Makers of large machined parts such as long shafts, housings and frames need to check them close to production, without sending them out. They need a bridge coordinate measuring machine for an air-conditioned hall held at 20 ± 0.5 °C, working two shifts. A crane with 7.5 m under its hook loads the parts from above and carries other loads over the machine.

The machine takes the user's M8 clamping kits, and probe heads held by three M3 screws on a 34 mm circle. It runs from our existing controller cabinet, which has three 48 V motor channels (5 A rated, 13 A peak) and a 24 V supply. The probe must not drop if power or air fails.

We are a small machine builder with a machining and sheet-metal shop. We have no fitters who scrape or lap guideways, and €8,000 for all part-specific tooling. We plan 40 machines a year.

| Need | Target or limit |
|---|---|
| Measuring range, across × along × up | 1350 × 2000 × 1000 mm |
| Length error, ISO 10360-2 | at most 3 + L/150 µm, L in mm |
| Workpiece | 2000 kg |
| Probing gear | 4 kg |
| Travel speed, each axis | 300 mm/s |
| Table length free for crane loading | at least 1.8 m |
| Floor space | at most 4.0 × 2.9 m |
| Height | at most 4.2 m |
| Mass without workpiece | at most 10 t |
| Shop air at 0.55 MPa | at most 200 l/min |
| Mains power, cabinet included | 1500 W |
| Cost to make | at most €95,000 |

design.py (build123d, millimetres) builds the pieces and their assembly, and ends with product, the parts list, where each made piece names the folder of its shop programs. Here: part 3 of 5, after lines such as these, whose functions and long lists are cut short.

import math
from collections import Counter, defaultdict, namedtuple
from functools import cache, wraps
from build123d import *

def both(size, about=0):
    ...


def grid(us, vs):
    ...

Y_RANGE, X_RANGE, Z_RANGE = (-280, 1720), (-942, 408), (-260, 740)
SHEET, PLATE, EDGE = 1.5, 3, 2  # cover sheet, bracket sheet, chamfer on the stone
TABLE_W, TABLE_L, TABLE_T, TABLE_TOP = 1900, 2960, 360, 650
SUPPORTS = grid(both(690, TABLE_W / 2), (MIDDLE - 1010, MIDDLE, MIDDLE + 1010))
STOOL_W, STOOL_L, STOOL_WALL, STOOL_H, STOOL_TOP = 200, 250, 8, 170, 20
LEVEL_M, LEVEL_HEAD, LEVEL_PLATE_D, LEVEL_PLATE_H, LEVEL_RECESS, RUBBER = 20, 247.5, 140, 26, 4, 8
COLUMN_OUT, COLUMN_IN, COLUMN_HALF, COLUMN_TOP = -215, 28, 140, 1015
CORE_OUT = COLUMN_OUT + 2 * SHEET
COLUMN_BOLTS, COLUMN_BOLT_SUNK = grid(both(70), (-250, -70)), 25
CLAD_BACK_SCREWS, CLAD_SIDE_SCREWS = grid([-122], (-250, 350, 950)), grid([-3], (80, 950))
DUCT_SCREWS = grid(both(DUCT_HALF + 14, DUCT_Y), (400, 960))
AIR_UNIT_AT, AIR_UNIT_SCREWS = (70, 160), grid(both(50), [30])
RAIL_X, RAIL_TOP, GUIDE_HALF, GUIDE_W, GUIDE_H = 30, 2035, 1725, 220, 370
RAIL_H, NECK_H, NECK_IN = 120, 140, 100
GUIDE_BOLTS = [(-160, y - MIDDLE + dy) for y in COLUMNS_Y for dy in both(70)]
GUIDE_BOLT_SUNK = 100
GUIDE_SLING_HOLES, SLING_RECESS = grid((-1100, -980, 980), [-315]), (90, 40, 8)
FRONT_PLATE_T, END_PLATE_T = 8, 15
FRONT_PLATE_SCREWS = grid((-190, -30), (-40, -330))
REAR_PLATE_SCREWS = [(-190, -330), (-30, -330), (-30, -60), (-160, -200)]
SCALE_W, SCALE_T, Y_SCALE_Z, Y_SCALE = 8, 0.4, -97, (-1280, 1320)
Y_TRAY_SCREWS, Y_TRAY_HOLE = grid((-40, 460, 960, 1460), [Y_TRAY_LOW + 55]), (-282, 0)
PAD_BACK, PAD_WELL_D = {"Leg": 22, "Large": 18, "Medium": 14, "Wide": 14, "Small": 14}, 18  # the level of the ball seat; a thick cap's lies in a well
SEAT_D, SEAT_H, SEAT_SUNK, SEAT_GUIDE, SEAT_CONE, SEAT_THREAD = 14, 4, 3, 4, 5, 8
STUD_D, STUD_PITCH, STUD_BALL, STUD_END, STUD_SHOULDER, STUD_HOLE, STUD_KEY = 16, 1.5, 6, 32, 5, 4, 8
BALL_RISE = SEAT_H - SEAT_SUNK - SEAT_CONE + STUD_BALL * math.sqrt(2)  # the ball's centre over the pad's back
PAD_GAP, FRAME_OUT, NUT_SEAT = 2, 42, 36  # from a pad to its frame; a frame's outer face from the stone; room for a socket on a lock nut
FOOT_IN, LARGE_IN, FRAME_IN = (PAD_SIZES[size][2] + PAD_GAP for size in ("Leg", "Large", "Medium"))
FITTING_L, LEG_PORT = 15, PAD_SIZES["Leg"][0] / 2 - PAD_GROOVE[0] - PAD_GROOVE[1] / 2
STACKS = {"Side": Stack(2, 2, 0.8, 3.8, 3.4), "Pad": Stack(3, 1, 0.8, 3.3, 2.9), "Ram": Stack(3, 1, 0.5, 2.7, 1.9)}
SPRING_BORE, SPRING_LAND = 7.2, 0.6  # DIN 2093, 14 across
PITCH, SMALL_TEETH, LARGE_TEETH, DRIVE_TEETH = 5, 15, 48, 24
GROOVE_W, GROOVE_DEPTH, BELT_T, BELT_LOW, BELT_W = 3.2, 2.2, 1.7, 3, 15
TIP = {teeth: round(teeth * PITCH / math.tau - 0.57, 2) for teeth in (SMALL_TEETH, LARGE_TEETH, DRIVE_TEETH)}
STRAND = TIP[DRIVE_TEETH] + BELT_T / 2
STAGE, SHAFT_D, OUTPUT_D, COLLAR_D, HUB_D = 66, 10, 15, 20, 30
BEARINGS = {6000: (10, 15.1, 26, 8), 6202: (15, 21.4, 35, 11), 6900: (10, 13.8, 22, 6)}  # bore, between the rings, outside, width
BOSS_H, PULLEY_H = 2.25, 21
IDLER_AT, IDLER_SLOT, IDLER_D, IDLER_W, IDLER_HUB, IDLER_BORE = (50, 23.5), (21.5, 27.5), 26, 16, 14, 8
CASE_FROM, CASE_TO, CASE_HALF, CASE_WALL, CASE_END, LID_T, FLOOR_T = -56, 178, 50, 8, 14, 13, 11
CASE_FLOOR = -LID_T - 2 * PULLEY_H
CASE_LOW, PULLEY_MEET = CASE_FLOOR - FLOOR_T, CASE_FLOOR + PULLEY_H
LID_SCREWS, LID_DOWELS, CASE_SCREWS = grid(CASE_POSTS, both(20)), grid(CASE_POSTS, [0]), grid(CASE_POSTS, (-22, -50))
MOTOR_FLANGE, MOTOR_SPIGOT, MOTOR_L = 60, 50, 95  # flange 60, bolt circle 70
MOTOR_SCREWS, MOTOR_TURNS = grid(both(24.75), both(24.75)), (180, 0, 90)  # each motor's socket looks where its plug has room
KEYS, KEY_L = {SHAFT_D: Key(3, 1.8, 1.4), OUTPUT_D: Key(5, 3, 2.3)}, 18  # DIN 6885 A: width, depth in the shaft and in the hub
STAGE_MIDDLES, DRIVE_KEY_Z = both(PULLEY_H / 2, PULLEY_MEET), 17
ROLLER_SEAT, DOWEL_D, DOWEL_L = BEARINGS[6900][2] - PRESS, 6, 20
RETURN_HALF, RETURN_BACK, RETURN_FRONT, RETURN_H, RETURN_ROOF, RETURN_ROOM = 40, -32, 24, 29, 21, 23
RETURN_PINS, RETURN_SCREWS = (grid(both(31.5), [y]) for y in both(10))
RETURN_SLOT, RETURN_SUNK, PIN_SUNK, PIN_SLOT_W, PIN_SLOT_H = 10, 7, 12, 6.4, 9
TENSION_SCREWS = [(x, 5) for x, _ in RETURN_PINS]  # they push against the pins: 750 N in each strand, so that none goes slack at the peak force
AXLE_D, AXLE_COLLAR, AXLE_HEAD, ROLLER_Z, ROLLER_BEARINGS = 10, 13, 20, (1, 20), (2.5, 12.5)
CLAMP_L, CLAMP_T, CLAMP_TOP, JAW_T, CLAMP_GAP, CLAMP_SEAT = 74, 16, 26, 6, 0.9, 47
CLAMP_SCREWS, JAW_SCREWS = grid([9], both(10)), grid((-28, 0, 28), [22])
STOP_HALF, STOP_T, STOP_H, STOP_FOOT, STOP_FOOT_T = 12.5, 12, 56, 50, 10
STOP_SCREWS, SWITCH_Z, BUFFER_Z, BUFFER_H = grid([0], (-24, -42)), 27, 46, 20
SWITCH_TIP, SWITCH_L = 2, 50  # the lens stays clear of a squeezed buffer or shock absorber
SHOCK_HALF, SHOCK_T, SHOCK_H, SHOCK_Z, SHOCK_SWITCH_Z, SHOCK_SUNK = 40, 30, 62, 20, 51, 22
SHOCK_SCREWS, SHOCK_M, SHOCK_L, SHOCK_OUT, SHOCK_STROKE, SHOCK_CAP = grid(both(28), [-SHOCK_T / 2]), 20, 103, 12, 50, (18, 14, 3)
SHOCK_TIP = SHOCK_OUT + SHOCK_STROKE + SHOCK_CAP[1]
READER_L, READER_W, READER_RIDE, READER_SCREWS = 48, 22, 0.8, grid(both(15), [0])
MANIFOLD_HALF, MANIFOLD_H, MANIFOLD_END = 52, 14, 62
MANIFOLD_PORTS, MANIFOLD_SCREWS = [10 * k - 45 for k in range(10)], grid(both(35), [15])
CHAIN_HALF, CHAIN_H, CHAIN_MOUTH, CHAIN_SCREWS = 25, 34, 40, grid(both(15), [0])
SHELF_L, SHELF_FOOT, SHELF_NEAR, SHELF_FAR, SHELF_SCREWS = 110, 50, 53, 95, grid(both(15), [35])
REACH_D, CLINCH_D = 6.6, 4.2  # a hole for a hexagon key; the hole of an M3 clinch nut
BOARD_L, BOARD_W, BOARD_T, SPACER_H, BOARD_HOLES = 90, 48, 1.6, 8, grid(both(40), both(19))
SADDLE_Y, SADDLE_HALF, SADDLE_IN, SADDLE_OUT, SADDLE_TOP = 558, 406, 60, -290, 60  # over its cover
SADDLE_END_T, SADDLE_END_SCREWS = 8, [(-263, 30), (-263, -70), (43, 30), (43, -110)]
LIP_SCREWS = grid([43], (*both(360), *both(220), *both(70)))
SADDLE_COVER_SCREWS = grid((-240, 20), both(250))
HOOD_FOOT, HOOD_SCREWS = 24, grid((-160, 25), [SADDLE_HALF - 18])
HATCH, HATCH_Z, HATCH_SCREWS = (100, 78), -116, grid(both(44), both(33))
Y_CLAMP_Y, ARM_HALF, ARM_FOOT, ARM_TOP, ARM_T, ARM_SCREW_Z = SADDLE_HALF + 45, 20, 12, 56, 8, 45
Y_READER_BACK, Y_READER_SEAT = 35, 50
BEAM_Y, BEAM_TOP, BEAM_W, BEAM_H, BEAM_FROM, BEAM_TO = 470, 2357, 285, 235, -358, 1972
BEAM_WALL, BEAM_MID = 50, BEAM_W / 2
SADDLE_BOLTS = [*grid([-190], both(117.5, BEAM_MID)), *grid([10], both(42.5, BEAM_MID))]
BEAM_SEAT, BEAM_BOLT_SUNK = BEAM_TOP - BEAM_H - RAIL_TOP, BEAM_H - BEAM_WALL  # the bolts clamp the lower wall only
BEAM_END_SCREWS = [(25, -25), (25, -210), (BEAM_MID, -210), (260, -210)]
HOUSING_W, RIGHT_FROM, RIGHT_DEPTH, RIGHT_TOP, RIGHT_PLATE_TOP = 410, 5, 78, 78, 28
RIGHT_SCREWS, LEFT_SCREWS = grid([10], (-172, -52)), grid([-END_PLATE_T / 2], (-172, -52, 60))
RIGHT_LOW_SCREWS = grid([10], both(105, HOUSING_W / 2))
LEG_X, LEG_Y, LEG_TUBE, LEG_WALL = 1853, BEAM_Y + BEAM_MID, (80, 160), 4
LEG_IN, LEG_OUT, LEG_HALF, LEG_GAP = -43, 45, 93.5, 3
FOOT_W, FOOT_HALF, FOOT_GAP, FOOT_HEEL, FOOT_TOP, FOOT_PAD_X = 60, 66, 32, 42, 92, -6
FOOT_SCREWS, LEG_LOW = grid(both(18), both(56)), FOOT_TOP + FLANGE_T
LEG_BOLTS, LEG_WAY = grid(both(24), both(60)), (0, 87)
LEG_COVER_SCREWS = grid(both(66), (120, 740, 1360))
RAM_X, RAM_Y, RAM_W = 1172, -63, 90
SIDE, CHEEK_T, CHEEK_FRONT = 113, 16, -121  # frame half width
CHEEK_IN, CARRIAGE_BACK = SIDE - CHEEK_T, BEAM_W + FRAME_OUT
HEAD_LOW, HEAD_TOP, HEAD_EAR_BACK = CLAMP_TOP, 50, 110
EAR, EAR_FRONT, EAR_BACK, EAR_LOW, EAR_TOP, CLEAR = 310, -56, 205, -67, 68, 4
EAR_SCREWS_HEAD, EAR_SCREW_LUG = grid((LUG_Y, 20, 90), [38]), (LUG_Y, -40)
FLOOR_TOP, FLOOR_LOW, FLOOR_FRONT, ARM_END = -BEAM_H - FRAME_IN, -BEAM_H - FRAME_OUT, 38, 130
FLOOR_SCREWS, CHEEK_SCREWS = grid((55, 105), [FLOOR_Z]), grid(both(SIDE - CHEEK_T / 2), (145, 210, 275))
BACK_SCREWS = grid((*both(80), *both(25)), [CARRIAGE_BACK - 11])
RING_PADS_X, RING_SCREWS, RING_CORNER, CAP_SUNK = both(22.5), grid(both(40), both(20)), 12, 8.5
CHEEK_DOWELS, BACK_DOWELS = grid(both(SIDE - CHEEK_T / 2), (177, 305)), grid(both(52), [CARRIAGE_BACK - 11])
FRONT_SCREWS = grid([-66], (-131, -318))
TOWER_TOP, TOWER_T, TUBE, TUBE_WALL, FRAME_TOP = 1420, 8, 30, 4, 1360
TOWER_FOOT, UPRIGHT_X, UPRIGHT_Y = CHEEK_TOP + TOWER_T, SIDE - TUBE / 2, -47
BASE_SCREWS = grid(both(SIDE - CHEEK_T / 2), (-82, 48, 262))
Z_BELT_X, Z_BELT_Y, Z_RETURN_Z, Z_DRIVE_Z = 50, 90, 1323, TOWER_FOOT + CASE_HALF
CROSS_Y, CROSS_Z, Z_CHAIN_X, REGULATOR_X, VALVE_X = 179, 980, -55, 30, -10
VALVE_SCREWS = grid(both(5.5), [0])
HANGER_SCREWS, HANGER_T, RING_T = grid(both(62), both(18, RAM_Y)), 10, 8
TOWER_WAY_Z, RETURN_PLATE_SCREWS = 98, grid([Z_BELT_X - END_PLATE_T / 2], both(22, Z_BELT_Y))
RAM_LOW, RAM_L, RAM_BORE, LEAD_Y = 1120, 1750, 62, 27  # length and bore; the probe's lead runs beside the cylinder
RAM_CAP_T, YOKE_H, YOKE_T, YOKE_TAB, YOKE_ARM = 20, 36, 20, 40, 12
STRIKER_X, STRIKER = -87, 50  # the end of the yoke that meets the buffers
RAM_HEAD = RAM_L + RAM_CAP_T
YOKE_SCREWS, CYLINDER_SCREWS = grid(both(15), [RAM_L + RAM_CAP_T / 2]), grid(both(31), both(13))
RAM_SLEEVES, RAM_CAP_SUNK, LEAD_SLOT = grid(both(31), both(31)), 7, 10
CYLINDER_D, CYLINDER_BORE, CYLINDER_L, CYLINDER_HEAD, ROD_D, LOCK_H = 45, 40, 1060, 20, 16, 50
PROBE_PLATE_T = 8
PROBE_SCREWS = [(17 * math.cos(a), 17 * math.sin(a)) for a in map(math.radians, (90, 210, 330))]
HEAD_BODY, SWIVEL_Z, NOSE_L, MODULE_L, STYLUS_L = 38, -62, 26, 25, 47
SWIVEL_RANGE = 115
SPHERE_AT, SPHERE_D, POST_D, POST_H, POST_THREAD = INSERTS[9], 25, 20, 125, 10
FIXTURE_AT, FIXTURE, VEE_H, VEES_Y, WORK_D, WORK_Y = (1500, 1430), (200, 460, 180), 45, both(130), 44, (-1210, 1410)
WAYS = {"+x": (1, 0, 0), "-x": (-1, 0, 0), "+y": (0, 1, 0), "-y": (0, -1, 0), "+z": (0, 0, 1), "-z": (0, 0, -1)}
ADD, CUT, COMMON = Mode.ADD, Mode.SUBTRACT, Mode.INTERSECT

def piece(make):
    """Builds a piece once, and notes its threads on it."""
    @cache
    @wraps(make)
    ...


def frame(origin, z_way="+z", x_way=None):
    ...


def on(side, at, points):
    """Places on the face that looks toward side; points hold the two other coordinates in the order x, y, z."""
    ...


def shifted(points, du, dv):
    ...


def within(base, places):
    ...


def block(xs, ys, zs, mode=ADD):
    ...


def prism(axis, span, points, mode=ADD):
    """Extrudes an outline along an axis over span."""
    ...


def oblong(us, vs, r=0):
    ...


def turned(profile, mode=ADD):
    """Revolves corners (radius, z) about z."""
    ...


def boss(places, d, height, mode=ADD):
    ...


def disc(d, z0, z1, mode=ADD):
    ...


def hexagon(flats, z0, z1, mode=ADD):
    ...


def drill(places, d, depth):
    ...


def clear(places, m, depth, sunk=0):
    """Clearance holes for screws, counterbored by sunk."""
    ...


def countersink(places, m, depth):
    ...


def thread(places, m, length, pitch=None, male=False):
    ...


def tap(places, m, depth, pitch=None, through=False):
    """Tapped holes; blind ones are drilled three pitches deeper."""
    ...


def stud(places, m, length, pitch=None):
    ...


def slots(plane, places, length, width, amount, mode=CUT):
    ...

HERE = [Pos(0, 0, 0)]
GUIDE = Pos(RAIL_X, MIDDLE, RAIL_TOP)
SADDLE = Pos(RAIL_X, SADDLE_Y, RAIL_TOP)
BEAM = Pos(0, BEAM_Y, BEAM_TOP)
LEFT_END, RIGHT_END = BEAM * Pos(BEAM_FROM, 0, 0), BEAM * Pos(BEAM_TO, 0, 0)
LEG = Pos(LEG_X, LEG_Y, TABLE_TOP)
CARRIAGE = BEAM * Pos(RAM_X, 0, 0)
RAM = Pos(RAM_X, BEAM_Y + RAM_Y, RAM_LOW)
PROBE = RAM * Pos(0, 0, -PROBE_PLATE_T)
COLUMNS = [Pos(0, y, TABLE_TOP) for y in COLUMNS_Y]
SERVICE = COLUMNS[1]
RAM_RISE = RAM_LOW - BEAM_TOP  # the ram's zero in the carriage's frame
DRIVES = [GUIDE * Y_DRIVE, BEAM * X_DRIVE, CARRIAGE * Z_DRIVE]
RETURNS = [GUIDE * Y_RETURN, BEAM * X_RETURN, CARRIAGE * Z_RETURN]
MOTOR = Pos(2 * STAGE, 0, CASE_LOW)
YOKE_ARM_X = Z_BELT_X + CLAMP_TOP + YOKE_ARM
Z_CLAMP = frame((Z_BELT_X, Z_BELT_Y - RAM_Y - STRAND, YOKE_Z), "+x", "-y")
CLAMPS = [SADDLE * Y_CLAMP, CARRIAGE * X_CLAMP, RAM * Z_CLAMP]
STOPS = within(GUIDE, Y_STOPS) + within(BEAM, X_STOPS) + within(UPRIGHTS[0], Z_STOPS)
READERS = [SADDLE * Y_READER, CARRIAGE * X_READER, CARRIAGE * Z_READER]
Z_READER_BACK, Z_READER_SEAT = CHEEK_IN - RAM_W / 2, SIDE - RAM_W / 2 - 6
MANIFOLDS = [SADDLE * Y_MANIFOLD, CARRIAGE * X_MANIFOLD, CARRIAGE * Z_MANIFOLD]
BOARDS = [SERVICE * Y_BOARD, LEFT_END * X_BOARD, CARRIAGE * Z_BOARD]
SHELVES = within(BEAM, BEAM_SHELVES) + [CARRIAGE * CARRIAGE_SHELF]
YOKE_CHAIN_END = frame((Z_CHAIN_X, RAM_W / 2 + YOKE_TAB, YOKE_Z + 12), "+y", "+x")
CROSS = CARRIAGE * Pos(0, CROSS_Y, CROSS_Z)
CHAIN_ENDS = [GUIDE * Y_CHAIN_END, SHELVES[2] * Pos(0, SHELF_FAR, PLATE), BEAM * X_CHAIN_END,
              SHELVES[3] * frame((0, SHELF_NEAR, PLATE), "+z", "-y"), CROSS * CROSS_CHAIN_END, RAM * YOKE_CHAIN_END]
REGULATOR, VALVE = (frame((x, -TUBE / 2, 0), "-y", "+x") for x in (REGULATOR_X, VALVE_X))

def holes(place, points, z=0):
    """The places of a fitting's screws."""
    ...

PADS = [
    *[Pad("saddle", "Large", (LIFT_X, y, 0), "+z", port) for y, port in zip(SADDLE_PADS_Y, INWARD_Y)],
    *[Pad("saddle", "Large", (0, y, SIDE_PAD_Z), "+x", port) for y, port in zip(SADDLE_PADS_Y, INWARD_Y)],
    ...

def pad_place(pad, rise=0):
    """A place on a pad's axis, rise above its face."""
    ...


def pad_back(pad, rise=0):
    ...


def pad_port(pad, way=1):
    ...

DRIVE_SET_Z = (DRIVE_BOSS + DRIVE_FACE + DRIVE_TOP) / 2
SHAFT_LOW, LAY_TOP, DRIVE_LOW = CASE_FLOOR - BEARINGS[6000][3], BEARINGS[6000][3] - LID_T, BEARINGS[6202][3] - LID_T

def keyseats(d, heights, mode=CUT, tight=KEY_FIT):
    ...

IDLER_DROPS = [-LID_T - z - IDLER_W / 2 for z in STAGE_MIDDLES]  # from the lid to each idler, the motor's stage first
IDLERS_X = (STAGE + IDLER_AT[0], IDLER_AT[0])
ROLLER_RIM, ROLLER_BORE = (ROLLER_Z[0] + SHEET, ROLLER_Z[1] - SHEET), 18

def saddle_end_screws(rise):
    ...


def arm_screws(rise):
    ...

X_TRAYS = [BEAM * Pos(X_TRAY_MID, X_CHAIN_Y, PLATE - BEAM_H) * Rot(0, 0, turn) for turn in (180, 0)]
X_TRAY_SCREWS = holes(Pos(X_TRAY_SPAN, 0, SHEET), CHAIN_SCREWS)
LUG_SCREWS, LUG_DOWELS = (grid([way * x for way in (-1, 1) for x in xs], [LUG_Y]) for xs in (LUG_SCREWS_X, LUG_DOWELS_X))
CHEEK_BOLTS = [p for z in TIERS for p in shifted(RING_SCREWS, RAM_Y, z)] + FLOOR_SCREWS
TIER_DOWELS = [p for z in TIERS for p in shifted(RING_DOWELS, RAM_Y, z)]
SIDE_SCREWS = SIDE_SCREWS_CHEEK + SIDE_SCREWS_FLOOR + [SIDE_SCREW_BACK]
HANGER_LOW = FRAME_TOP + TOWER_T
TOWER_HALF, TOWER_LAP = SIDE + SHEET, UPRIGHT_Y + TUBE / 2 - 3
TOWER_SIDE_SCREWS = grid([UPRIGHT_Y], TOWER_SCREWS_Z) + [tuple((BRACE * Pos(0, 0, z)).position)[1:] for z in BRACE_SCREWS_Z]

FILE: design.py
# ---------------------------------------------------------------- ram
@piece
def make_ram_cap():
    with BuildPart() as part:
        prism("z", (RAM_L, RAM_HEAD), oblong(both(RAM_W / 2), both(RAM_W / 2), 3))
        disc(CYLINDER_D + 1, RAM_L, RAM_HEAD, CUT)
        slots(Plane.XY.offset(RAM_L), [Rot(0, 0, 90) * Pos(LEAD_Y / 2, 0)], LEAD_Y + LEAD_SLOT, LEAD_SLOT, RAM_CAP_T)  # it passes the probe's plug
        clear(on("+z", RAM_HEAD, RAM_SLEEVES), 6, RAM_CAP_T, RAM_CAP_SUNK)
        tap(on("+z", RAM_HEAD, CYLINDER_SCREWS), 6, RAM_CAP_T, through=True)
        tap(on("+y", RAM_W / 2, YOKE_SCREWS), 6, 13)
    return part.part


@piece
def make_ram_yoke():
    with BuildPart() as part:
        front, tip, tab = RAM_W / 2, Z_BELT_Y - RAM_Y - STRAND + 2, Z_CHAIN_X + CHAIN_HALF + 3
        prism("z", (RAM_HEAD - YOKE_H, RAM_HEAD), [
            (YOKE_ARM_X, front, 2), (YOKE_ARM_X, round(tip), 2), (YOKE_ARM_X - YOKE_ARM, round(tip), 2), (YOKE_ARM_X - YOKE_ARM, front + YOKE_T, 6.5),
            (tab, front + YOKE_T, 6.5), (tab, front + YOKE_TAB, 2), (STRIKER_X, front + YOKE_TAB, 6.5), (STRIKER_X, front + STRIKER, 2),
            (3 - SIDE, front + STRIKER, 2), (3 - SIDE, front, 2)])
        clear(on("+y", front + YOKE_T, YOKE_SCREWS), 6, YOKE_T)
        clear(holes(Z_CLAMP, CLAMP_SCREWS, CLAMP_TOP + YOKE_ARM), 5, YOKE_ARM)
        tap(holes(YOKE_CHAIN_END, CHAIN_SCREWS), 3, 8)
    return part.part


@piece
def make_probe_plate():
    with BuildPart() as part:
        prism("z", (-PROBE_PLATE_T, 0), oblong(both(RAM_W / 2), both(RAM_W / 2), 3))
        drill(HERE, 16, PROBE_PLATE_T)
        clear(on("+z", 0, PROBE_SCREWS), 3, PROBE_PLATE_T)
        countersink(on("-z", -PROBE_PLATE_T, RAM_SLEEVES), 5, PROBE_PLATE_T)
    return part.part


POST_PROFILE = [(0, -16), (3.2, -16), (4, -15.2), (4, -3), (3, -3), (3, 0), (POST_D / 2, 0), (POST_D / 2, POST_H - 20), (4, POST_H), (0, POST_H)]


@piece
def make_sphere_post():
    with BuildPart() as part:
        turned(POST_PROFILE)
        thread([Pos(0, 0, -3)], 8, 13, male=True)
        tap([Pos(0, 0, POST_H)], 4, POST_THREAD)
    return part.part


@piece
def make_junction_board():
    with BuildPart() as part:
        block(both(BOARD_L / 2), both(BOARD_W / 2), (0, BOARD_T))
        drill(on("+z", BOARD_T, BOARD_HOLES), 3.2, BOARD_T)
    return part.part


# ---------------------------------------------------------------- standard parts
CAP_HEADS = {3: (5.5, 2.5), 4: (7, 3), 5: (8.5, 4), 6: (10, 5), 8: (13, 6), 10: (16, 8), 12: (18, 10), 16: (24, 14), 20: (30, 17)}
BUTTON_HEADS = {3: (5.7, 1.65, 2), 4: (7.6, 2.2, 2.5), 5: (9.5, 2.75, 3), 6: (10.5, 3.3, 4)}
THIN_NUTS = {12: (18, 6), 16: (24, 8), 20: (30, 10)}
HOSE_D, MAIN_HOSE_D = 4, 8


@piece
def make_screw(standard, m, length):
    with BuildPart() as part:
        disc(m, -length, 0)
        if standard == "ISO4762":
            disc(CAP_HEADS[m][0], 0, m)
            hexagon(CAP_HEADS[m][1], 0.45 * m, m, CUT)
        elif standard == "ISO7380":
            d, h, key = BUTTON_HEADS[m]
            turned([(0, 0), (d / 2, 0), (d / 2, 0.15 * h), (0.42 * d, 0.55 * h), (0.22 * d, h), (0, h)])
            hexagon(key, 0.4 * h, h, CUT)
        elif standard == "ISO10642":
            turned([(0, -0.62 * m), (m / 2, -0.62 * m), (1.12 * m, 0), (0, 0)])
            hexagon(m - 2, -0.4 * m, 0, CUT)
        elif standard == "ISO4026":
            hexagon(m / 2, -2, 0, CUT)
        else:
            hexagon(1.5 * m, 0, 0.625 * m)
    return part.part


@piece
def make_nut(m):
    with BuildPart() as part:
        hexagon(THIN_NUTS[m][0], 0, THIN_NUTS[m][1])
        disc(m, 0, THIN_NUTS[m][1], CUT)
    return part.part


@piece
def make_lock_nut():
    with BuildPart() as part:
        hexagon(18, 0, 10.8)
        turned([(0, 10.8), (8.4, 10.8), (7.2, 14.4), (0, 14.4)])
        disc(12, 0, 14.4, CUT)
    return part.part


@piece
def make_clinch_nut():
    with BuildPart() as part:
        turned([(1.5, -0.9), (CLINCH_D / 2, -0.9), (CLINCH_D / 2, 0), (3.15, 0), (3.15, 1.5), (1.5, 1.5)])
    return part.part


@piece
def make_ring(bore, outside, height):
    with BuildPart() as part:
        disc(outside, 0, height)
        disc(bore, 0, height, CUT)
    return part.part


@piece
def bearing_ring(name, outer):
    """The balls are drawn as a rib on the inner ring, which runs in the outer ring's groove."""
    bore, split, outside, width = BEARINGS[name]
    play = 0.05 * outer
    r, rib, (low, top) = split / 2 + play, split / 2 + play + 0.2, both(width / 8 + play, width / 2)
    with BuildPart() as part:
        rim = (outside if outer else bore) / 2
        turned([(rim, 0), (r, 0), (r, low), (rib, low), (rib, top), (r, top), (r, width), (rim, width)])
    return part.part


@piece
def make_dowel(d=DOWEL_D, length=DOWEL_L):
    with BuildPart() as part:
        disc(d, 0, length)
        chamfer(part.edges().filter_by(GeomType.CIRCLE), d / 10)
    return part.part


@piece
def make_key(d):
    with BuildPart() as part:
        keyseats(d, [0], ADD, tight=0)
    return part.part


@piece
def make_spring_stack(kind):
    """Disc springs as they are fitted; nested ones are drawn as one."""
    stack = STACKS[kind]
    t, height, inner, outer = stack.nested * stack.t, stack.fitted / stack.series, SPRING_BORE / 2, SEAT_D / 2
    with BuildPart() as part:
        for k in range(stack.series):
            rim, eye = (k * height, (k + 1) * height - t)[::-1 if k % 2 else 1]
            under = [(inner, eye), (inner + SPRING_LAND, eye), (outer - SPRING_LAND, rim), (outer, rim)]
            turned(under + [(r, z + t) for r, z in reversed(under)])
    return part.part


@piece
def make_grommet(hole, wall):
    with BuildPart() as part:
        r, lip = hole / 2, 2
        turned([(r - lip, -lip, 1), (r + lip, -lip, 1), (r + lip, 0), (r, 0), (r, wall), (r + lip, wall), (r + lip, wall + lip, 1), (r - lip, wall + lip, 1)])
    return part.part


@piece
def make_board_spacer():
    with BuildPart() as part:
        hexagon(5.5, 0, SPACER_H)
        stud(HERE, 3, 8)
        tap([Pos(0, 0, SPACER_H)], 3, 6, through=True)
    return part.part


# ---------------------------------------------------------------- bought units
@piece
def make_fitting():
    with BuildPart() as part:
        stud(HERE, 5, 4)
        hexagon(8, 0, 4)
        disc(8.5, 4, FITTING_L)
        disc(2, -4, FITTING_L, CUT)
        drill([Pos(0, 0, FITTING_L)], HOSE_D + 0.1, 9)
    return part.part


@piece
def make_manifold():
    # The plugs in its spare ports are left off
    with BuildPart() as part:
        block(both(MANIFOLD_HALF), both(9), (0, MANIFOLD_H))
        boss(on("+x", -MANIFOLD_END, [(0, MANIFOLD_H / 2)]), MANIFOLD_H - 1, 2 * MANIFOLD_END)
        for x, y in MANIFOLD_SCREWS:
            prism("z", (0, 4), [(x - 6, 8), (x + 6, 8), (x + 6, y + 6, 5), (x - 6, y + 6, 5)])
        drill(on("+x", MANIFOLD_END, [(0, MANIFOLD_H / 2)]), MAIN_HOSE_D + 0.1, 2 * MANIFOLD_END)
        drill(on("+z", MANIFOLD_H, grid(MANIFOLD_PORTS, [0])), HOSE_D + 0.1, MANIFOLD_H / 2)
        clear(on("+z", 4, MANIFOLD_SCREWS), 4, 4)
    return part.part


MOTOR_SOCKET, PLUG_L, PLUG_THREAD = frame((31, 0, -80), "+x"), 50, 10
MOTOR_SHOULDER, END_WASHER = 14, (4.3, 12, 1)


@piece
def make_motor_stator():
    with BuildPart() as part:
        prism("z", (-8, 0), oblong(both(MOTOR_FLANGE / 2), both(MOTOR_FLANGE / 2), 4))
        disc(MOTOR_SPIGOT - 0.02, 0, 3)
        disc(MOTOR_FLANGE - 2, -70, -8)
        disc(MOTOR_FLANGE - 6, -MOTOR_L, -70)  # encoder
        boss([MOTOR_SOCKET * Pos(0, 0, -11)], 19, 11)
        stud([MOTOR_SOCKET * Pos(0, 0, PLUG_THREAD)], 16, PLUG_THREAD, 0.75)
        disc(MOTOR_SHOULDER + 0.1, -86, 3, CUT)
        disc(31, -62.1, -9.9, CUT)
        clear(on("+z", 0, MOTOR_SCREWS), 5, 8)
    return part.part


@piece
def make_motor_rotor():
    with BuildPart() as part:
        top = FLOOR_T + PULLEY_H - 0.3  # the end screw clamps the pulley to the shoulder
        disc(MOTOR_SHOULDER, -85, FLOOR_T)
        disc(SHAFT_D, FLOOR_T, top)
        disc(30, -62, -10)
        keyseats(SHAFT_D, [FLOOR_T + PULLEY_H / 2])
        tap([Pos(0, 0, top)], 4, 10, through=True)
    return part.part


@piece
def make_plug(d, length, m, pitch, depth):
    """A keyed cable plug with its coupling nut; the pins are left off."""
    with BuildPart() as part:
        turned([(0, 0), (d / 2, 0), (d / 2, 0.7 * length), (0.35 * d, length), (0, length)])
        tap(on("-z", 0, [(0, 0)]), m, depth, pitch, through=True)
    return part.part

@piece
def make_belt(*wheels):
    """A toothed belt round wheels (x, y, radius), counter-clockwise; one on its back has a negative radius. Its teeth are left off."""
    with BuildPart() as part:
        for grow, mode in ((BELT_T, ADD), (0, CUT)):
            circles = [(Vector(x, y), r + grow) for x, y, r in wheels]
            spans = []
            for (a, ra), (b, rb) in zip(circles, circles[1:] + circles[:1]):
                out = (b - a).normalized().rotate(Axis.Z, -math.degrees(math.acos((ra - rb) / (b - a).length)))
                spans.append((a + out * ra, b + out * rb))
            with BuildSketch():
                with BuildLine():
                    for (start, end), (onward, _) in zip(spans, spans[1:] + spans[:1]):
                        Line(start, end)
                        TangentArc(end, onward, tangent=end - start)
                make_face()
            extrude(amount=BELT_W, dir=WAYS["+z"], mode=mode)
    return part.part


STAGE_WHEELS = (0, 0, TIP[LARGE_TEETH]), (STAGE, 0, TIP[SMALL_TEETH]), (*IDLER_AT, -IDLER_D / 2 - BELT_T)


@piece
def make_scale(length):
    with BuildPart() as part:
        block((0, length - 1), both(SCALE_W / 2), (-SCALE_T, 0))
    return part.part


@piece
def make_reader():
    with BuildPart() as part:
        prism("z", (READER_RIDE, FRAME_IN), oblong(both(READER_L / 2), both(READER_W / 2), 2))
        tap(on("+z", FRAME_IN, READER_SCREWS), 4, 12)
    return part.part


@piece
def make_buffer():
    with BuildPart() as part:
        disc(20, 0, BUFFER_H)
        fillet(part.edges().sort_by(Axis.Z)[-1], 3)
        stud(HERE, 6, 10)
    return part.part


@piece
def make_shock_absorber():
    """Drawn at full length and in one piece."""
    d, height, r = SHOCK_CAP
    with BuildPart() as part:
        disc(d, SHOCK_TIP - height, SHOCK_TIP)
        fillet(part.edges().sort_by(Axis.Z)[-1], r)
        disc(6, SHOCK_OUT, SHOCK_TIP - height)
        stud([Pos(0, 0, SHOCK_OUT)], SHOCK_M, SHOCK_L, 1.5)
    return part.part


@piece
def make_limit_switch():
    with BuildPart() as part:
        stud([Pos(0, 0, SWITCH_TIP)], 12, SWITCH_L, 1)
    return part.part


@piece
def make_chain_end():
    with BuildPart() as part:
        block(both(CHAIN_HALF), (-10, CHAIN_MOUTH), (0, 4))
        prism("x", both(CHAIN_HALF), [(10, 0), (CHAIN_MOUTH, 0), (CHAIN_MOUTH, CHAIN_H, 3), (10, CHAIN_H, 10)])
        block(both(CHAIN_HALF - 3), (0, CHAIN_MOUTH), (4, CHAIN_H - 3), CUT)
        clear(on("+z", 4, CHAIN_SCREWS), 3, 4)
    return part.part


@piece
def make_socket():
    with BuildPart() as part:
        disc(30, 0, 3)
        disc(24, 3, 18)
        disc(19, 6, 18, CUT)
        block(both(1.5), (8, 11), (6, 18))  # key
        stud(HERE, 20, 18, 1.5)
    return part.part


AIR_OUT, AIR_AXIS = (-45, 97, 34), -45


@piece
def make_air_unit():
    with BuildPart() as part:
        block((-3, 0), both(62), (-15, 42))
        block((AIR_AXIS, -3), both(6), both(12))
        boss(on("+y", -135, [(AIR_AXIS, 0)]), 16, 240)
        for y in (-100, -60, -20, 20, 60, AIR_OUT[1]):  # shut-off valve, two filters, regulator, solenoid valve, pressure switch
            prism("z", both(19), oblong(both(19, AIR_AXIS), both(18, y), 5))
        for y, d, h in ((-60, 34, 95), (-20, 34, 95), (20, 28, 50), (60, 26, 40), (AIR_OUT[1], 20, 35)):
            boss(on("-z", -19, [(AIR_AXIS, y)]), d, h)
        boss(on("-z", -114, grid([AIR_AXIS], (-60, -20))), 10, 12)
        boss(on("+z", 19, [(AIR_AXIS, -100)]), 26, 20)
        boss(on("+z", 19, [AIR_OUT[:2]]), 14, AIR_OUT[2] - 19)
        boss(on("-x", AIR_AXIS - 19, [(20, 0)]), 40, 20)  # gauge
        clear(on("-x", -3, AIR_UNIT_SCREWS), 6, 3)
    return part.part


REGULATOR_PORTS, BALANCE_SWITCH = (grid([0], (-85, -15)), 22), (49, -40, 22)
VALVE_PORTS, VALVE_COIL = (grid([0], (-72, -6)), 14), (0, -50, 34)


@piece
def make_regulator():
    with BuildPart() as part:
        prism("z", (0, 4), oblong(both(21), (-75, 8), 3))
        prism("z", (4, 39), oblong(both(21), (-75, -25), 5))
        boss(on("+z", 39, [(0, -50)]), 28, 28)
        boss(on("-y", -15, [(0, REGULATOR_PORTS[1])]), 14, 70)
        boss(on("+x", 21, [BALANCE_SWITCH[1:]]), 20, BALANCE_SWITCH[0] - 21)
        clear(on("+z", 4, CHAIN_SCREWS), 3, 4)
    return part.part


@piece
def make_lock_valve():
    (inlet_port, outlet_port), level = VALVE_PORTS
    with BuildPart() as part:
        prism("z", (0, 4), oblong(both(10), (-60, 6), 2))
        prism("z", (4, 24), oblong(both(10), (-60, -18), 2))
        prism("z", (24, 44), oblong(both(9), (VALVE_COIL[1], -22), 3))
        boss(on("+y", inlet_port[1], [(0, level)]), 9, outlet_port[1] - inlet_port[1])
        clear(on("+z", 4, VALVE_SCREWS), 3, 4)
    return part.part


LOCK_LOW = RAM_HEAD + CYLINDER_HEAD
CYLINDER_PORT, LOCK_PORT = (-30, 0, LOCK_LOW + 15), (32, 0, LOCK_LOW + 30)


@piece
def make_cylinder_barrel():
    with BuildPart() as part:
        disc(CYLINDER_D, RAM_HEAD - CYLINDER_L - 10, RAM_HEAD)
        prism("z", (RAM_HEAD, LOCK_LOW), oblong(both(38), both(CYLINDER_D / 2), 4))
        boss(on("+z", LOCK_LOW, [CYLINDER_PORT]), 13, CYLINDER_PORT[2] - LOCK_LOW)
        disc(CYLINDER_BORE, RAM_HEAD - CYLINDER_L, RAM_HEAD, CUT)
        disc(ROD_D + 0.1, RAM_HEAD, LOCK_LOW, CUT)
        tap([Pos(0, 0, LOCK_LOW)], 24, 12, 1.5, through=True)
        clear(on("+z", LOCK_LOW, CYLINDER_SCREWS), 6, CYLINDER_HEAD)
    return part.part


WASHER_T = 2.5
ROD_SHOULDER, ROD_NUT = HANGER_LOW - RING_T - WASHER_T, HANGER_LOW + HANGER_T + RING_T + WASHER_T


@piece
def make_cylinder_rod():
    with BuildPart() as part:
        piston = RAM_RISE + RAM_HEAD + Z_RANGE[0] - 23
        disc(CYLINDER_BORE - 0.1, piston - 25, piston)
        disc(ROD_D, piston, ROD_SHOULDER)
        stud([Pos(0, 0, ROD_NUT + 18)], 12, ROD_NUT + 18 - ROD_SHOULDER)
    return part.part


@piece
def make_rod_lock():
    with BuildPart() as part:
        disc(44, LOCK_LOW, LOCK_LOW + LOCK_H)
        stud([Pos(0, 0, LOCK_LOW)], 24, 10, 1.5)
        boss(on("+x", 18, [LOCK_PORT[1:]]), 9, LOCK_PORT[0] - 18)
        disc(ROD_D + 0.2, RAM_HEAD, LOCK_LOW + LOCK_H, CUT)
    return part.part


PROBE_PLUG = (6.5, 25, 5, 0.5, 5)  # M5 x 0.5 sensor plug


@piece
def make_head_body():
    with BuildPart() as part:
        turned([(0, 0), (24, 0), (24, -4), (19, -6), (19, -18), (23, -21), (23, 3 - HEAD_BODY), (20, -HEAD_BODY), (0, -HEAD_BODY)])
        boss(on("-y", -20, [(0, -29)]), 6, 5)  # lamp
        prism("x", (20, 29), oblong(both(4), (-36, -14), 2))  # lock lever
        disc(16.1, -HEAD_BODY, -20, CUT)
        tap(on("+z", 0, PROBE_SCREWS), 3, 5, through=True)
        stud([Pos(0, 0, PROBE_PLUG[4])], PROBE_PLUG[2], PROBE_PLUG[4], PROBE_PLUG[3])
    return part.part


@piece
def make_head_fork():
    with BuildPart() as part:
        with Locations((0, 0, SWIVEL_Z)):
            Sphere(22)
        disc(38, SWIVEL_Z + 10, -HEAD_BODY - 0.1)
        disc(16, -HEAD_BODY - 0.1, -20.1)
        boss(on("+y", -7.1, [(0, SWIVEL_Z)]), 32.2, 14.2, CUT)
        block((-6.5, 30), both(7.1), (SWIVEL_Z - 30, SWIVEL_Z + 6.5), CUT)
        with Locations(Pos(0, 0, SWIVEL_Z) * Rot(0, -SWIVEL_RANGE, 0)):
            Box(13, 14.2, 30, align=(Align.CENTER, Align.CENTER, Align.MAX), mode=CUT)
    return part.part


@piece
def make_head_swivel():
    with BuildPart() as part:
        boss(on("+y", -7, [(0, 0)]), 32, 14)
        disc(13, -NOSE_L, 0)
        tap(on("-z", -NOSE_L, [(0, 0)]), 8, 7, through=True)  # M8 probe socket
    return part.part


@piece
def make_probe_module():
    with BuildPart() as part:
        turned([(0, 0), (6.6, 0), (6.6, 8 - MODULE_L), (3, -MODULE_L), (0, -MODULE_L)])
        stud([Pos(0, 0, 5)], 8, 5)
        tap(on("-z", -MODULE_L, [(0, 0)]), 2, 5, through=True)
    return part.part


@piece
def make_stylus():
    with BuildPart() as part:
        disc(3, -8, 0)
        disc(2, -STYLUS_L, -8)
        with Locations((0, 0, -STYLUS_L)):
            Sphere(2)
        stud([Pos(0, 0, 3.5)], 2, 3.5)  # M2
    return part.part


@piece
def make_reference_sphere():
    with BuildPart() as part:
        disc(7, 0, 8)
        with Locations((0, 0, 5 + SPHERE_D / 2)):
            Sphere(SPHERE_D / 2)
        stud(HERE, 4, 8)
    return part.part


SMALL_JACK, LARGE_JACK = (66, 24, 80, 14), (104, 66, 140, 20)  # foot, top, height, screw


@piece
def make_jack_body(size):
    foot, top, height, screw = size
    with BuildPart() as part:
        turned([(0, 0), (foot / 2, 0), (foot / 2, 8), (top / 2, height, 3), (0, height)])
        disc(screw, 10, height, CUT)
    return part.part


@piece
def make_jack_screw(size, top, head_d, head_h):
    with BuildPart() as part:
        turned([(0, 10), (size[3] / 2, 10), (size[3] / 2, top - head_h), (head_d / 2, top - head_h), (head_d / 2, top - 8), (3, top), (0, top)])
    return part.part


@piece
def make_box_fixture():
    w, length, h = FIXTURE
    with BuildPart() as part:
        block(both(w / 2), both(length / 2), (0, h))
        prism("x", (20 - w / 2, w / 2), oblong(both(length / 2 - 20), (20, h - 20), 10), CUT)
        drill(on("+z", h, grid((-40, 0, 40, 70), (-180, -60, 60, 180))), 12, h)
        drill(on("+y", length / 2, grid((-40, 60), (50, 130)) + [(10, 90)]), 24, length)
        drill(on("+x", 0, grid((-150, -50, 50, 150), (60, 120))), 22, w)
    return part.part


WORK_Z = VEE_H - 26 + WORK_D / math.sqrt(2)


@piece
def make_vee_block():
    with BuildPart() as part:
        prism("y", both(45), [(-45, 0), (45, 0), (45, VEE_H), (26, VEE_H), (0, VEE_H - 26), (-26, VEE_H), (-45, VEE_H)])
    return part.part


@piece
def make_workpiece():
    with BuildPart() as part:
        boss(on("+y", WORK_Y[0], [(0, 0)]), WORK_D - 14, WORK_Y[1] - WORK_Y[0])
        boss(on("+y", WORK_Y[0] + 240, [(0, 0)]), WORK_D, WORK_Y[1] - WORK_Y[0] - 250)
    return part.part


# ---------------------------------------------------------------- screws
def each(bases, places):
    return [base * place for base in bases for place in places]


def either_side(x, points):
    return on("+x", x, points) + on("-x", -x, points)


LAY = Pos(STAGE, 0, 0)
SMALL_PULLEYS = [Pos(2 * STAGE, 0, CASE_FLOOR), LAY * Pos(0, 0, PULLEY_MEET)]
LARGE_PULLEY, OUTPUT_PULLEY, DRIVE_PULLEY = LAY * Pos(0, 0, CASE_FLOOR), Pos(0, 0, PULLEY_MEET), Pos(0, 0, DRIVE_LOW)
SHAFT_BEARINGS, OUTPUT_BEARING = [LAY * Pos(0, 0, SHAFT_LOW), LAY * Pos(0, 0, -LID_T), Pos(0, 0, SHAFT_LOW)], Pos(0, 0, -LID_T)
STAGE_FLANGES = each(SMALL_PULLEYS, [Pos(0, 0, z) for z in (BOSS_H - SHEET, PULLEY_H - BOSS_H)])
BELT_FLANGES = [Pos(0, 0, z) for z in (ROLLER_Z[0], ROLLER_RIM[1])]
SMALL_KEYS = [Pos(2 * STAGE, 0, STAGE_MIDDLES[0]), *[LAY * Pos(0, 0, z) for z in STAGE_MIDDLES]]
IDLER_POSTS = [Pos(x, IDLER_AT[1], -LID_T) for x in IDLERS_X]
IDLERS = [post * Pos(0, 0, -drop - IDLER_W) for post, drop in zip(IDLER_POSTS, IDLER_DROPS)]
FRAME_DOWELS = (on("+z", HEAD_LOW, LUG_DOWELS) + either_side(CHEEK_IN, TIER_DOWELS) + on("-z", HEAD_TOP, CHEEK_DOWELS)
                + on("+z", HEAD_LOW, BACK_DOWELS) + on("-z", FLOOR_TOP, BACK_DOWELS))
DRIVE_COVER = DRIVES[0] * frame((0, -CASE_HALF - SHEET, 0), "+y", "-x")
FRONT_END, REAR_END = GUIDE * Pos(0, -GUIDE_HALF, 0), GUIDE * Pos(0, GUIDE_HALF, 0)
AIR_UNIT = SERVICE * Pos(CORE_OUT - SHEET, *AIR_UNIT_AT)
HATCH_AT = SADDLE * Pos(SADDLE_IN, 0, HATCH_Z)
HANGER = CARRIAGE * Pos(0, RAM_Y, HANGER_LOW)
ROD = CARRIAGE * Pos(0, RAM_Y, 0)
SWIVEL = PROBE * Pos(0, 0, SWIVEL_Z)
FIXTURE_PLACE = Pos(*FIXTURE_AT, TABLE_TOP)
STOOL_LID = STOOL_H + STOOL_TOP

# Each kind of screw: standard, thread, length, and where its heads bear.
# Pad screws, set screws and all screws in the drives get threadlocker; fittings and port plugs get thread sealant.
SCREWS = {
    "Levelling screw": ("ISO4017", LEVEL_M, 80, on("+z", LEVEL_HEAD, SUPPORTS)),
    "Column bolt": ("ISO4762", 20, 220, each(COLUMNS, on("-x", CORE_OUT + COLUMN_BOLT_SUNK, COLUMN_BOLTS))),
    "Cladding screw": ("ISO7380", 4, 10, each(COLUMNS, on("-x", COLUMN_OUT, CLAD_BACK_SCREWS)) + each(COLUMNS, on("+y", COLUMN_HALF, CLAD_SIDE_SCREWS))),
    "Duct screw": ("ISO7380", 4, 10, within(SERVICE, on("-x", CORE_OUT - 2 * SHEET, DUCT_SCREWS))),
    "Air unit screw": ("ISO4762", 6, 16, within(AIR_UNIT, on("-x", -3, AIR_UNIT_SCREWS))),
    "Guideway bolt": ("ISO4762", 16, 300, within(GUIDE, on("+z", -GUIDE_BOLT_SUNK, GUIDE_BOLTS))),
    "Sling plug": ("ISO4026", 16, 20, within(GUIDE, on("+x", -4, GUIDE_SLING_HOLES))),
    "Front plate screw": ("ISO10642", 6, 20, within(FRONT_END, on("-y", 0.1 - FRONT_PLATE_T, FRONT_PLATE_SCREWS))),
    "End plate screw": ("ISO4762", 8, 30, within(REAR_END, on("+y", END_PLATE_T, REAR_PLATE_SCREWS)) + within(LEFT_END, on("-x", -END_PLATE_T, BEAM_END_SCREWS))
                        + within(RIGHT_END, on("+x", END_PLATE_T, BEAM_END_SCREWS))),
    "Drive cover screw": ("ISO7380", 6, 10, within(DRIVES[0], on("-y", -CASE_HALF - SHEET, CASE_SCREWS[::2]))),
    "Y tray screw": ("ISO7380", 5, 10, within(GUIDE, on("-x", -GUIDE_W - SHEET, Y_TRAY_SCREWS))),
    "Pad screw": ("ISO4762", 3, 20, [pad_back(pad, BALL_RISE + STUD_SHOULDER + 0.5) for pad in PADS]),
    "Port plug": ("ISO4026", 5, 5, [pad_port(pad, -1) for pad in PADS if pad.host == "lower ring"]),
    "Case screw": ("ISO4762", 6, 20, within(DRIVES[0], on("+y", CASE_HALF + TOWER_T, CASE_SCREWS)) + each(DRIVES[1:], on("-y", -CASE_HALF - TOWER_T, CASE_SCREWS))),
    "Lid screw": ("ISO4762", 5, 20, each(DRIVES, on("+z", -5.5, LID_SCREWS))),
    "Motor screw": ("ISO4762", 5, 16, each(DRIVES, within(MOTOR, on("-z", -8, MOTOR_SCREWS)))),
    "Motor shaft screw": ("ISO4762", 4, 10, each(DRIVES, [SMALL_PULLEYS[0] * Pos(0, 0, PULLEY_H + END_WASHER[2])])),
    "Idler screw": ("ISO4762", 5, 25, each(each(DRIVES, IDLER_POSTS), [Pos(0, 0, LID_T)])),
    "Drive pulley screw": ("ISO4026", 4, 6, each(DRIVES, within(DRIVE_PULLEY, on("+x", OUTPUT_D / 2 - KEYS[OUTPUT_D].seat + KEYS[OUTPUT_D].width + 6, [(0, DRIVE_SET_Z)])))),
    "Return screw": ("ISO4762", 6, 35, each(RETURNS, on("+z", RETURN_H - RETURN_SUNK, RETURN_SCREWS))),
    "Tension screw": ("ISO4026", 5, 20, each(RETURNS, on("-y", RETURN_PINS[0][1] - DOWEL_D / 2 - 20, TENSION_SCREWS))),
    "Jaw screw": ("ISO4762", 4, 16, each(CLAMPS, on("-x", CLAMP_GAP - JAW_T, JAW_SCREWS))),
    "Belt arm screw": ("ISO4762", 6, 35, within(SADDLE, arm_screws(SADDLE_END_T + ARM_FOOT))),
    "Y clamp screw": ("ISO4762", 5, 16, holes(CLAMPS[0], CLAMP_SCREWS, CLAMP_TOP + ARM_T)),
    "Clamp screw": ("ISO4762", 5, 30, holes(CLAMPS[1], CLAMP_SCREWS, CLAMP_SEAT)),
    "Z clamp screw": ("ISO4762", 5, 20, holes(CLAMPS[2], CLAMP_SCREWS, CLAMP_TOP + YOKE_ARM)),
    "Shock block screw": ("ISO4762", 8, 60, each(STOPS[:2], on("+z", SHOCK_H - SHOCK_SUNK, SHOCK_SCREWS))),
    "Stop screw": ("ISO4762", 5, 20, each(STOPS[2:4], on("+z", STOP_FOOT_T, STOP_SCREWS))),
    "Z stop screw": ("ISO4762", 5, 16, each(STOPS[4:], on("+z", STOP_FOOT_T, STOP_SCREWS))),
    "Y reader screw": ("ISO4762", 4, 40, holes(READERS[0], READER_SCREWS, Y_READER_SEAT)),
    "Reader screw": ("ISO4762", 4, 30, holes(READERS[1], READER_SCREWS, FRAME_OUT - 2)),
    "Z reader screw": ("ISO4762", 4, 50, holes(READERS[2], READER_SCREWS, Z_READER_SEAT)),
    "Manifold screw": ("ISO4762", 4, 12, each(MANIFOLDS, on("+z", 4, MANIFOLD_SCREWS))),
    "Chain end screw": ("ISO7380", 3, 8, each(CHAIN_ENDS, on("+z", 4, CHAIN_SCREWS))),
    "Bracket screw": ("ISO4762", 6, 16, each(SHELVES, on("+y", PLATE, SHELF_SCREWS))),
    "Board screw": ("ISO7380", 3, 6, each(BOARDS, on("+z", SPACER_H + BOARD_T, BOARD_HOLES))),
    "Lip screw": ("ISO4762", 8, 40, within(SADDLE, on("-z", -RAIL_H - FRAME_OUT, LIP_SCREWS))),
    "Saddle cover screw": ("ISO7380", 5, 10, within(SADDLE, on("+z", SADDLE_TOP, SADDLE_COVER_SCREWS))),
    "Saddle end screw": ("ISO7380", 5, 20, within(SADDLE, saddle_end_screws(SADDLE_END_T))),
    "Hatch screw": ("ISO7380", 3, 6, within(HATCH_AT, on("+x", SHEET, HATCH_SCREWS))),
    "Hood screw": ("ISO7380", 3, 6, within(SADDLE, on("+z", SADDLE_TOP + SHEET, HOOD_SCREWS))),
    "Saddle bolt": ("ISO4762", 12, 80, within(BEAM, on("+z", -BEAM_BOLT_SUNK, SADDLE_BOLTS))),
    "Leg bolt": ("ISO4762", 10, 60, within(BEAM, on("+z", -BEAM_BOLT_SUNK, shifted(LEG_BOLTS, LEG_X, BEAM_MID)))),
    "Foot screw": ("ISO4762", 6, 60, within(LEG, on("-z", FOOT_HEEL, FOOT_SCREWS))),
    "Leg cover screw": ("ISO7380", 4, 10, within(LEG, on("-x", LEG_IN, LEG_COVER_SCREWS))),
    "Housing screw": ("ISO7380", 3, 8, [end * p for end, points in ((LEFT_END, LEFT_SCREWS), (RIGHT_END, RIGHT_SCREWS))
                                        for p in on("-y", 0, points) + on("+y", HOUSING_W, points)] + within(RIGHT_END, on("-z", -BEAM_H, RIGHT_LOW_SCREWS))),
    "X tray screw": ("ISO7380", 3, 6, each(X_TRAYS, X_TRAY_SCREWS)),
    "Carriage bolt": ("ISO4762", 8, 40, within(CARRIAGE, on("+z", HEAD_TOP, LUG_SCREWS) + on("-z", HEAD_LOW, CHEEK_SCREWS) + on("+z", HEAD_TOP, BACK_SCREWS)
                                               + on("-z", FLOOR_LOW, BACK_SCREWS))),
    "Cheek bolt": ("ISO4762", 8, 25, within(CARRIAGE, either_side(SIDE - CAP_SUNK, CHEEK_BOLTS[:-2]) + either_side(SIDE - CAP_SUNK, FLOOR_SCREWS))),
    "Side cover screw": ("ISO7380", 4, 10, within(CARRIAGE, either_side(SIDE + PLATE, SIDE_SCREWS))),
    "Ear screw": ("ISO7380", 4, 10, within(CARRIAGE, either_side(EAR, EAR_SCREWS_HEAD + [EAR_SCREW_LUG]))),
    "Tower base screw": ("ISO4762", 6, 20, within(CARRIAGE, on("+z", TOWER_FOOT, BASE_SCREWS))),
    "Return plate screw": ("ISO4762", 6, 20, within(CARRIAGE, on("+z", HANGER_LOW, RETURN_PLATE_SCREWS))),
    "Regulator screw": ("ISO7380", 3, 8, holes(CROSS * REGULATOR, CHAIN_SCREWS, 4)),
    "Valve screw": ("ISO7380", 3, 8, holes(CROSS * VALVE, VALVE_SCREWS, 4)),
    "Hanger screw": ("ISO4762", 6, 20, within(CARRIAGE, on("+z", HANGER_LOW + HANGER_T, HANGER_SCREWS))),
    "Tower screw": ("ISO7380", 4, 10, within(CARRIAGE, either_side(TOWER_HALF, FRONT_SCREWS) + either_side(TOWER_HALF + SHEET, TOWER_SIDE_SCREWS))),
    "Ram cap screw": ("ISO4762", 6, 30, within(RAM, on("+z", RAM_HEAD - RAM_CAP_SUNK, RAM_SLEEVES))),
    "Cylinder screw": ("ISO4762", 6, 35, within(RAM, on("+z", LOCK_LOW, CYLINDER_SCREWS))),
    "Yoke screw": ("ISO4762", 6, 30, within(RAM, on("+y", RAM_W / 2 + YOKE_T, YOKE_SCREWS))),
    "Probe plate screw": ("ISO10642", 5, 20, within(RAM, on("-z", 0.1 - PROBE_PLATE_T, RAM_SLEEVES))),
    "Probe head screw": ("ISO4762", 3, 12, within(RAM, on("+z", 0, PROBE_SCREWS))),
}


def copies(shape, places):
    return [place * shape for place in places]


def screws(name):
    return copies(make_screw(*SCREWS[name][:3]), SCREWS[name][3])


def belt(axis):
    """The long belt of an axis, in its place."""
    start, end = DRIVES[axis].position, RETURNS[axis].position
    place = Location(Plane(origin=start, x_dir=end - start, z_dir=DRIVES[axis].z_axis.direction)) * Pos(0, 0, BELT_LOW)
    return place * make_belt((0, 0, TIP[DRIVE_TEETH]), ((end - start).length, 0, TIP[DRIVE_TEETH]))


def pads(make, size):
    return copies(make(size), [pad_place(pad) for pad in PADS if pad.size == size])


def stacks(kind):
    return copies(make_spring_stack(kind), [pad_place(pad, PAD_BACK[pad.size] - SEAT_SUNK) for pad in PADS if pad.stack == kind])


# ---------------------------------------------------------------- cables and hoses
def via(body, place, *points):
    """Corners of a cable's way on a body; a fourth number is the radius there."""
    return [(body, (place * Pos(*p[:3])).position, *p[3:]) for p in points]


def cable(d, finish, *ways):
    """A cable along straight runs, bent to three diameters or the given radius at each corner."""
    corners = [corner for way in ways for corner in way]
    runs = [b[1] - a[1] for a, b in zip(corners, corners[1:])]
    through = [(*corners[0][:2], runs[0])]
    for (body, point, *radius), a, b in zip(corners[1:], runs, runs[1:]):
        u, v = a.normalized(), b.normalized()
        half = math.acos(max(-1, min(1, u.dot(v)))) / 2
        reach = min(max((radius or [3.1 * d])[0] * math.tan(half), d), (point - through[-1][1]).length, b.length * 0.6)
        if (point - u * reach - through[-1][1]).length > 1:
            through.append((body, point - u * reach, u))
        if radius:
            through.append((body, point + (v - u).normalized() * reach * math.tan(half / 2), u + v))
        if reach > 1:
            through.append((body, point + v * reach, v))
    through.append((*corners[-1][:2], runs[-1]))
    return {"d": d, "finish": finish, "through": [[body, [round(c, 1) for c in p], [round(c, 3) for c in way.normalized()]] for body, p, way in through]}


WORLD, LEAD = Pos(0, 0, 0), CHAIN_H / 2
PLUGS = {"trunk": (0, -13), "low": (-26, 14), "high": (-14, 14), "reader": (4, 14), "second reader": (24, 14), "probe": (36, 0), "balance": (2, 3), "lock": (14, 3)}
Y_LOOP, X_LOOP, Z_LOOP = 2290, 1745, 295  # how far each chain's bow reaches


def mouth(end, lane, along=CHAIN_MOUTH):
    return (CHAIN_ENDS[end] * Pos(lane, along, LEAD)).position


def chain(axis, lane, along=-12):
    """The way through an axis's energy chain, from its fixed to its moving end."""
    fixed, moving = [("frame", "bridge"), ("bridge", "carriage"), ("carriage", "ram")][axis]
    a, b = mouth(2 * axis, lane, along), mouth(2 * axis + 1, -lane if axis == 2 else lane, along)
    k, bow = [(1, Y_LOOP), (0, X_LOOP), (2, BEAM_TOP + Z_LOOP)][axis]
    turns = [Vector(*(bow if i == k else c for i, c in enumerate(p))) for p in (a, b)]
    radius, bow_body = (turns[1] - turns[0]).length / 2, moving if axis == 2 else fixed
    return [(fixed, a), *[(bow_body, p, radius) for p in turns], (moving, b)]


def plug(body, board, name):
    """The last run of a cable, straight down into its socket on a board."""
    return via(body, BOARDS[board], (*PLUGS[name], 48), (*PLUGS[name], SPACER_H + BOARD_T + 1))


def outlet(body, manifold, port, rise=13.5):
    return via(body, MANIFOLDS[manifold], (MANIFOLD_PORTS[port], 0, MANIFOLD_H), (MANIFOLD_PORTS[port], 0, MANIFOLD_H + rise))


def inlet(body, pad, way=1):
    return via(body, pad_port(pad, way), (0, 0, FITTING_L))
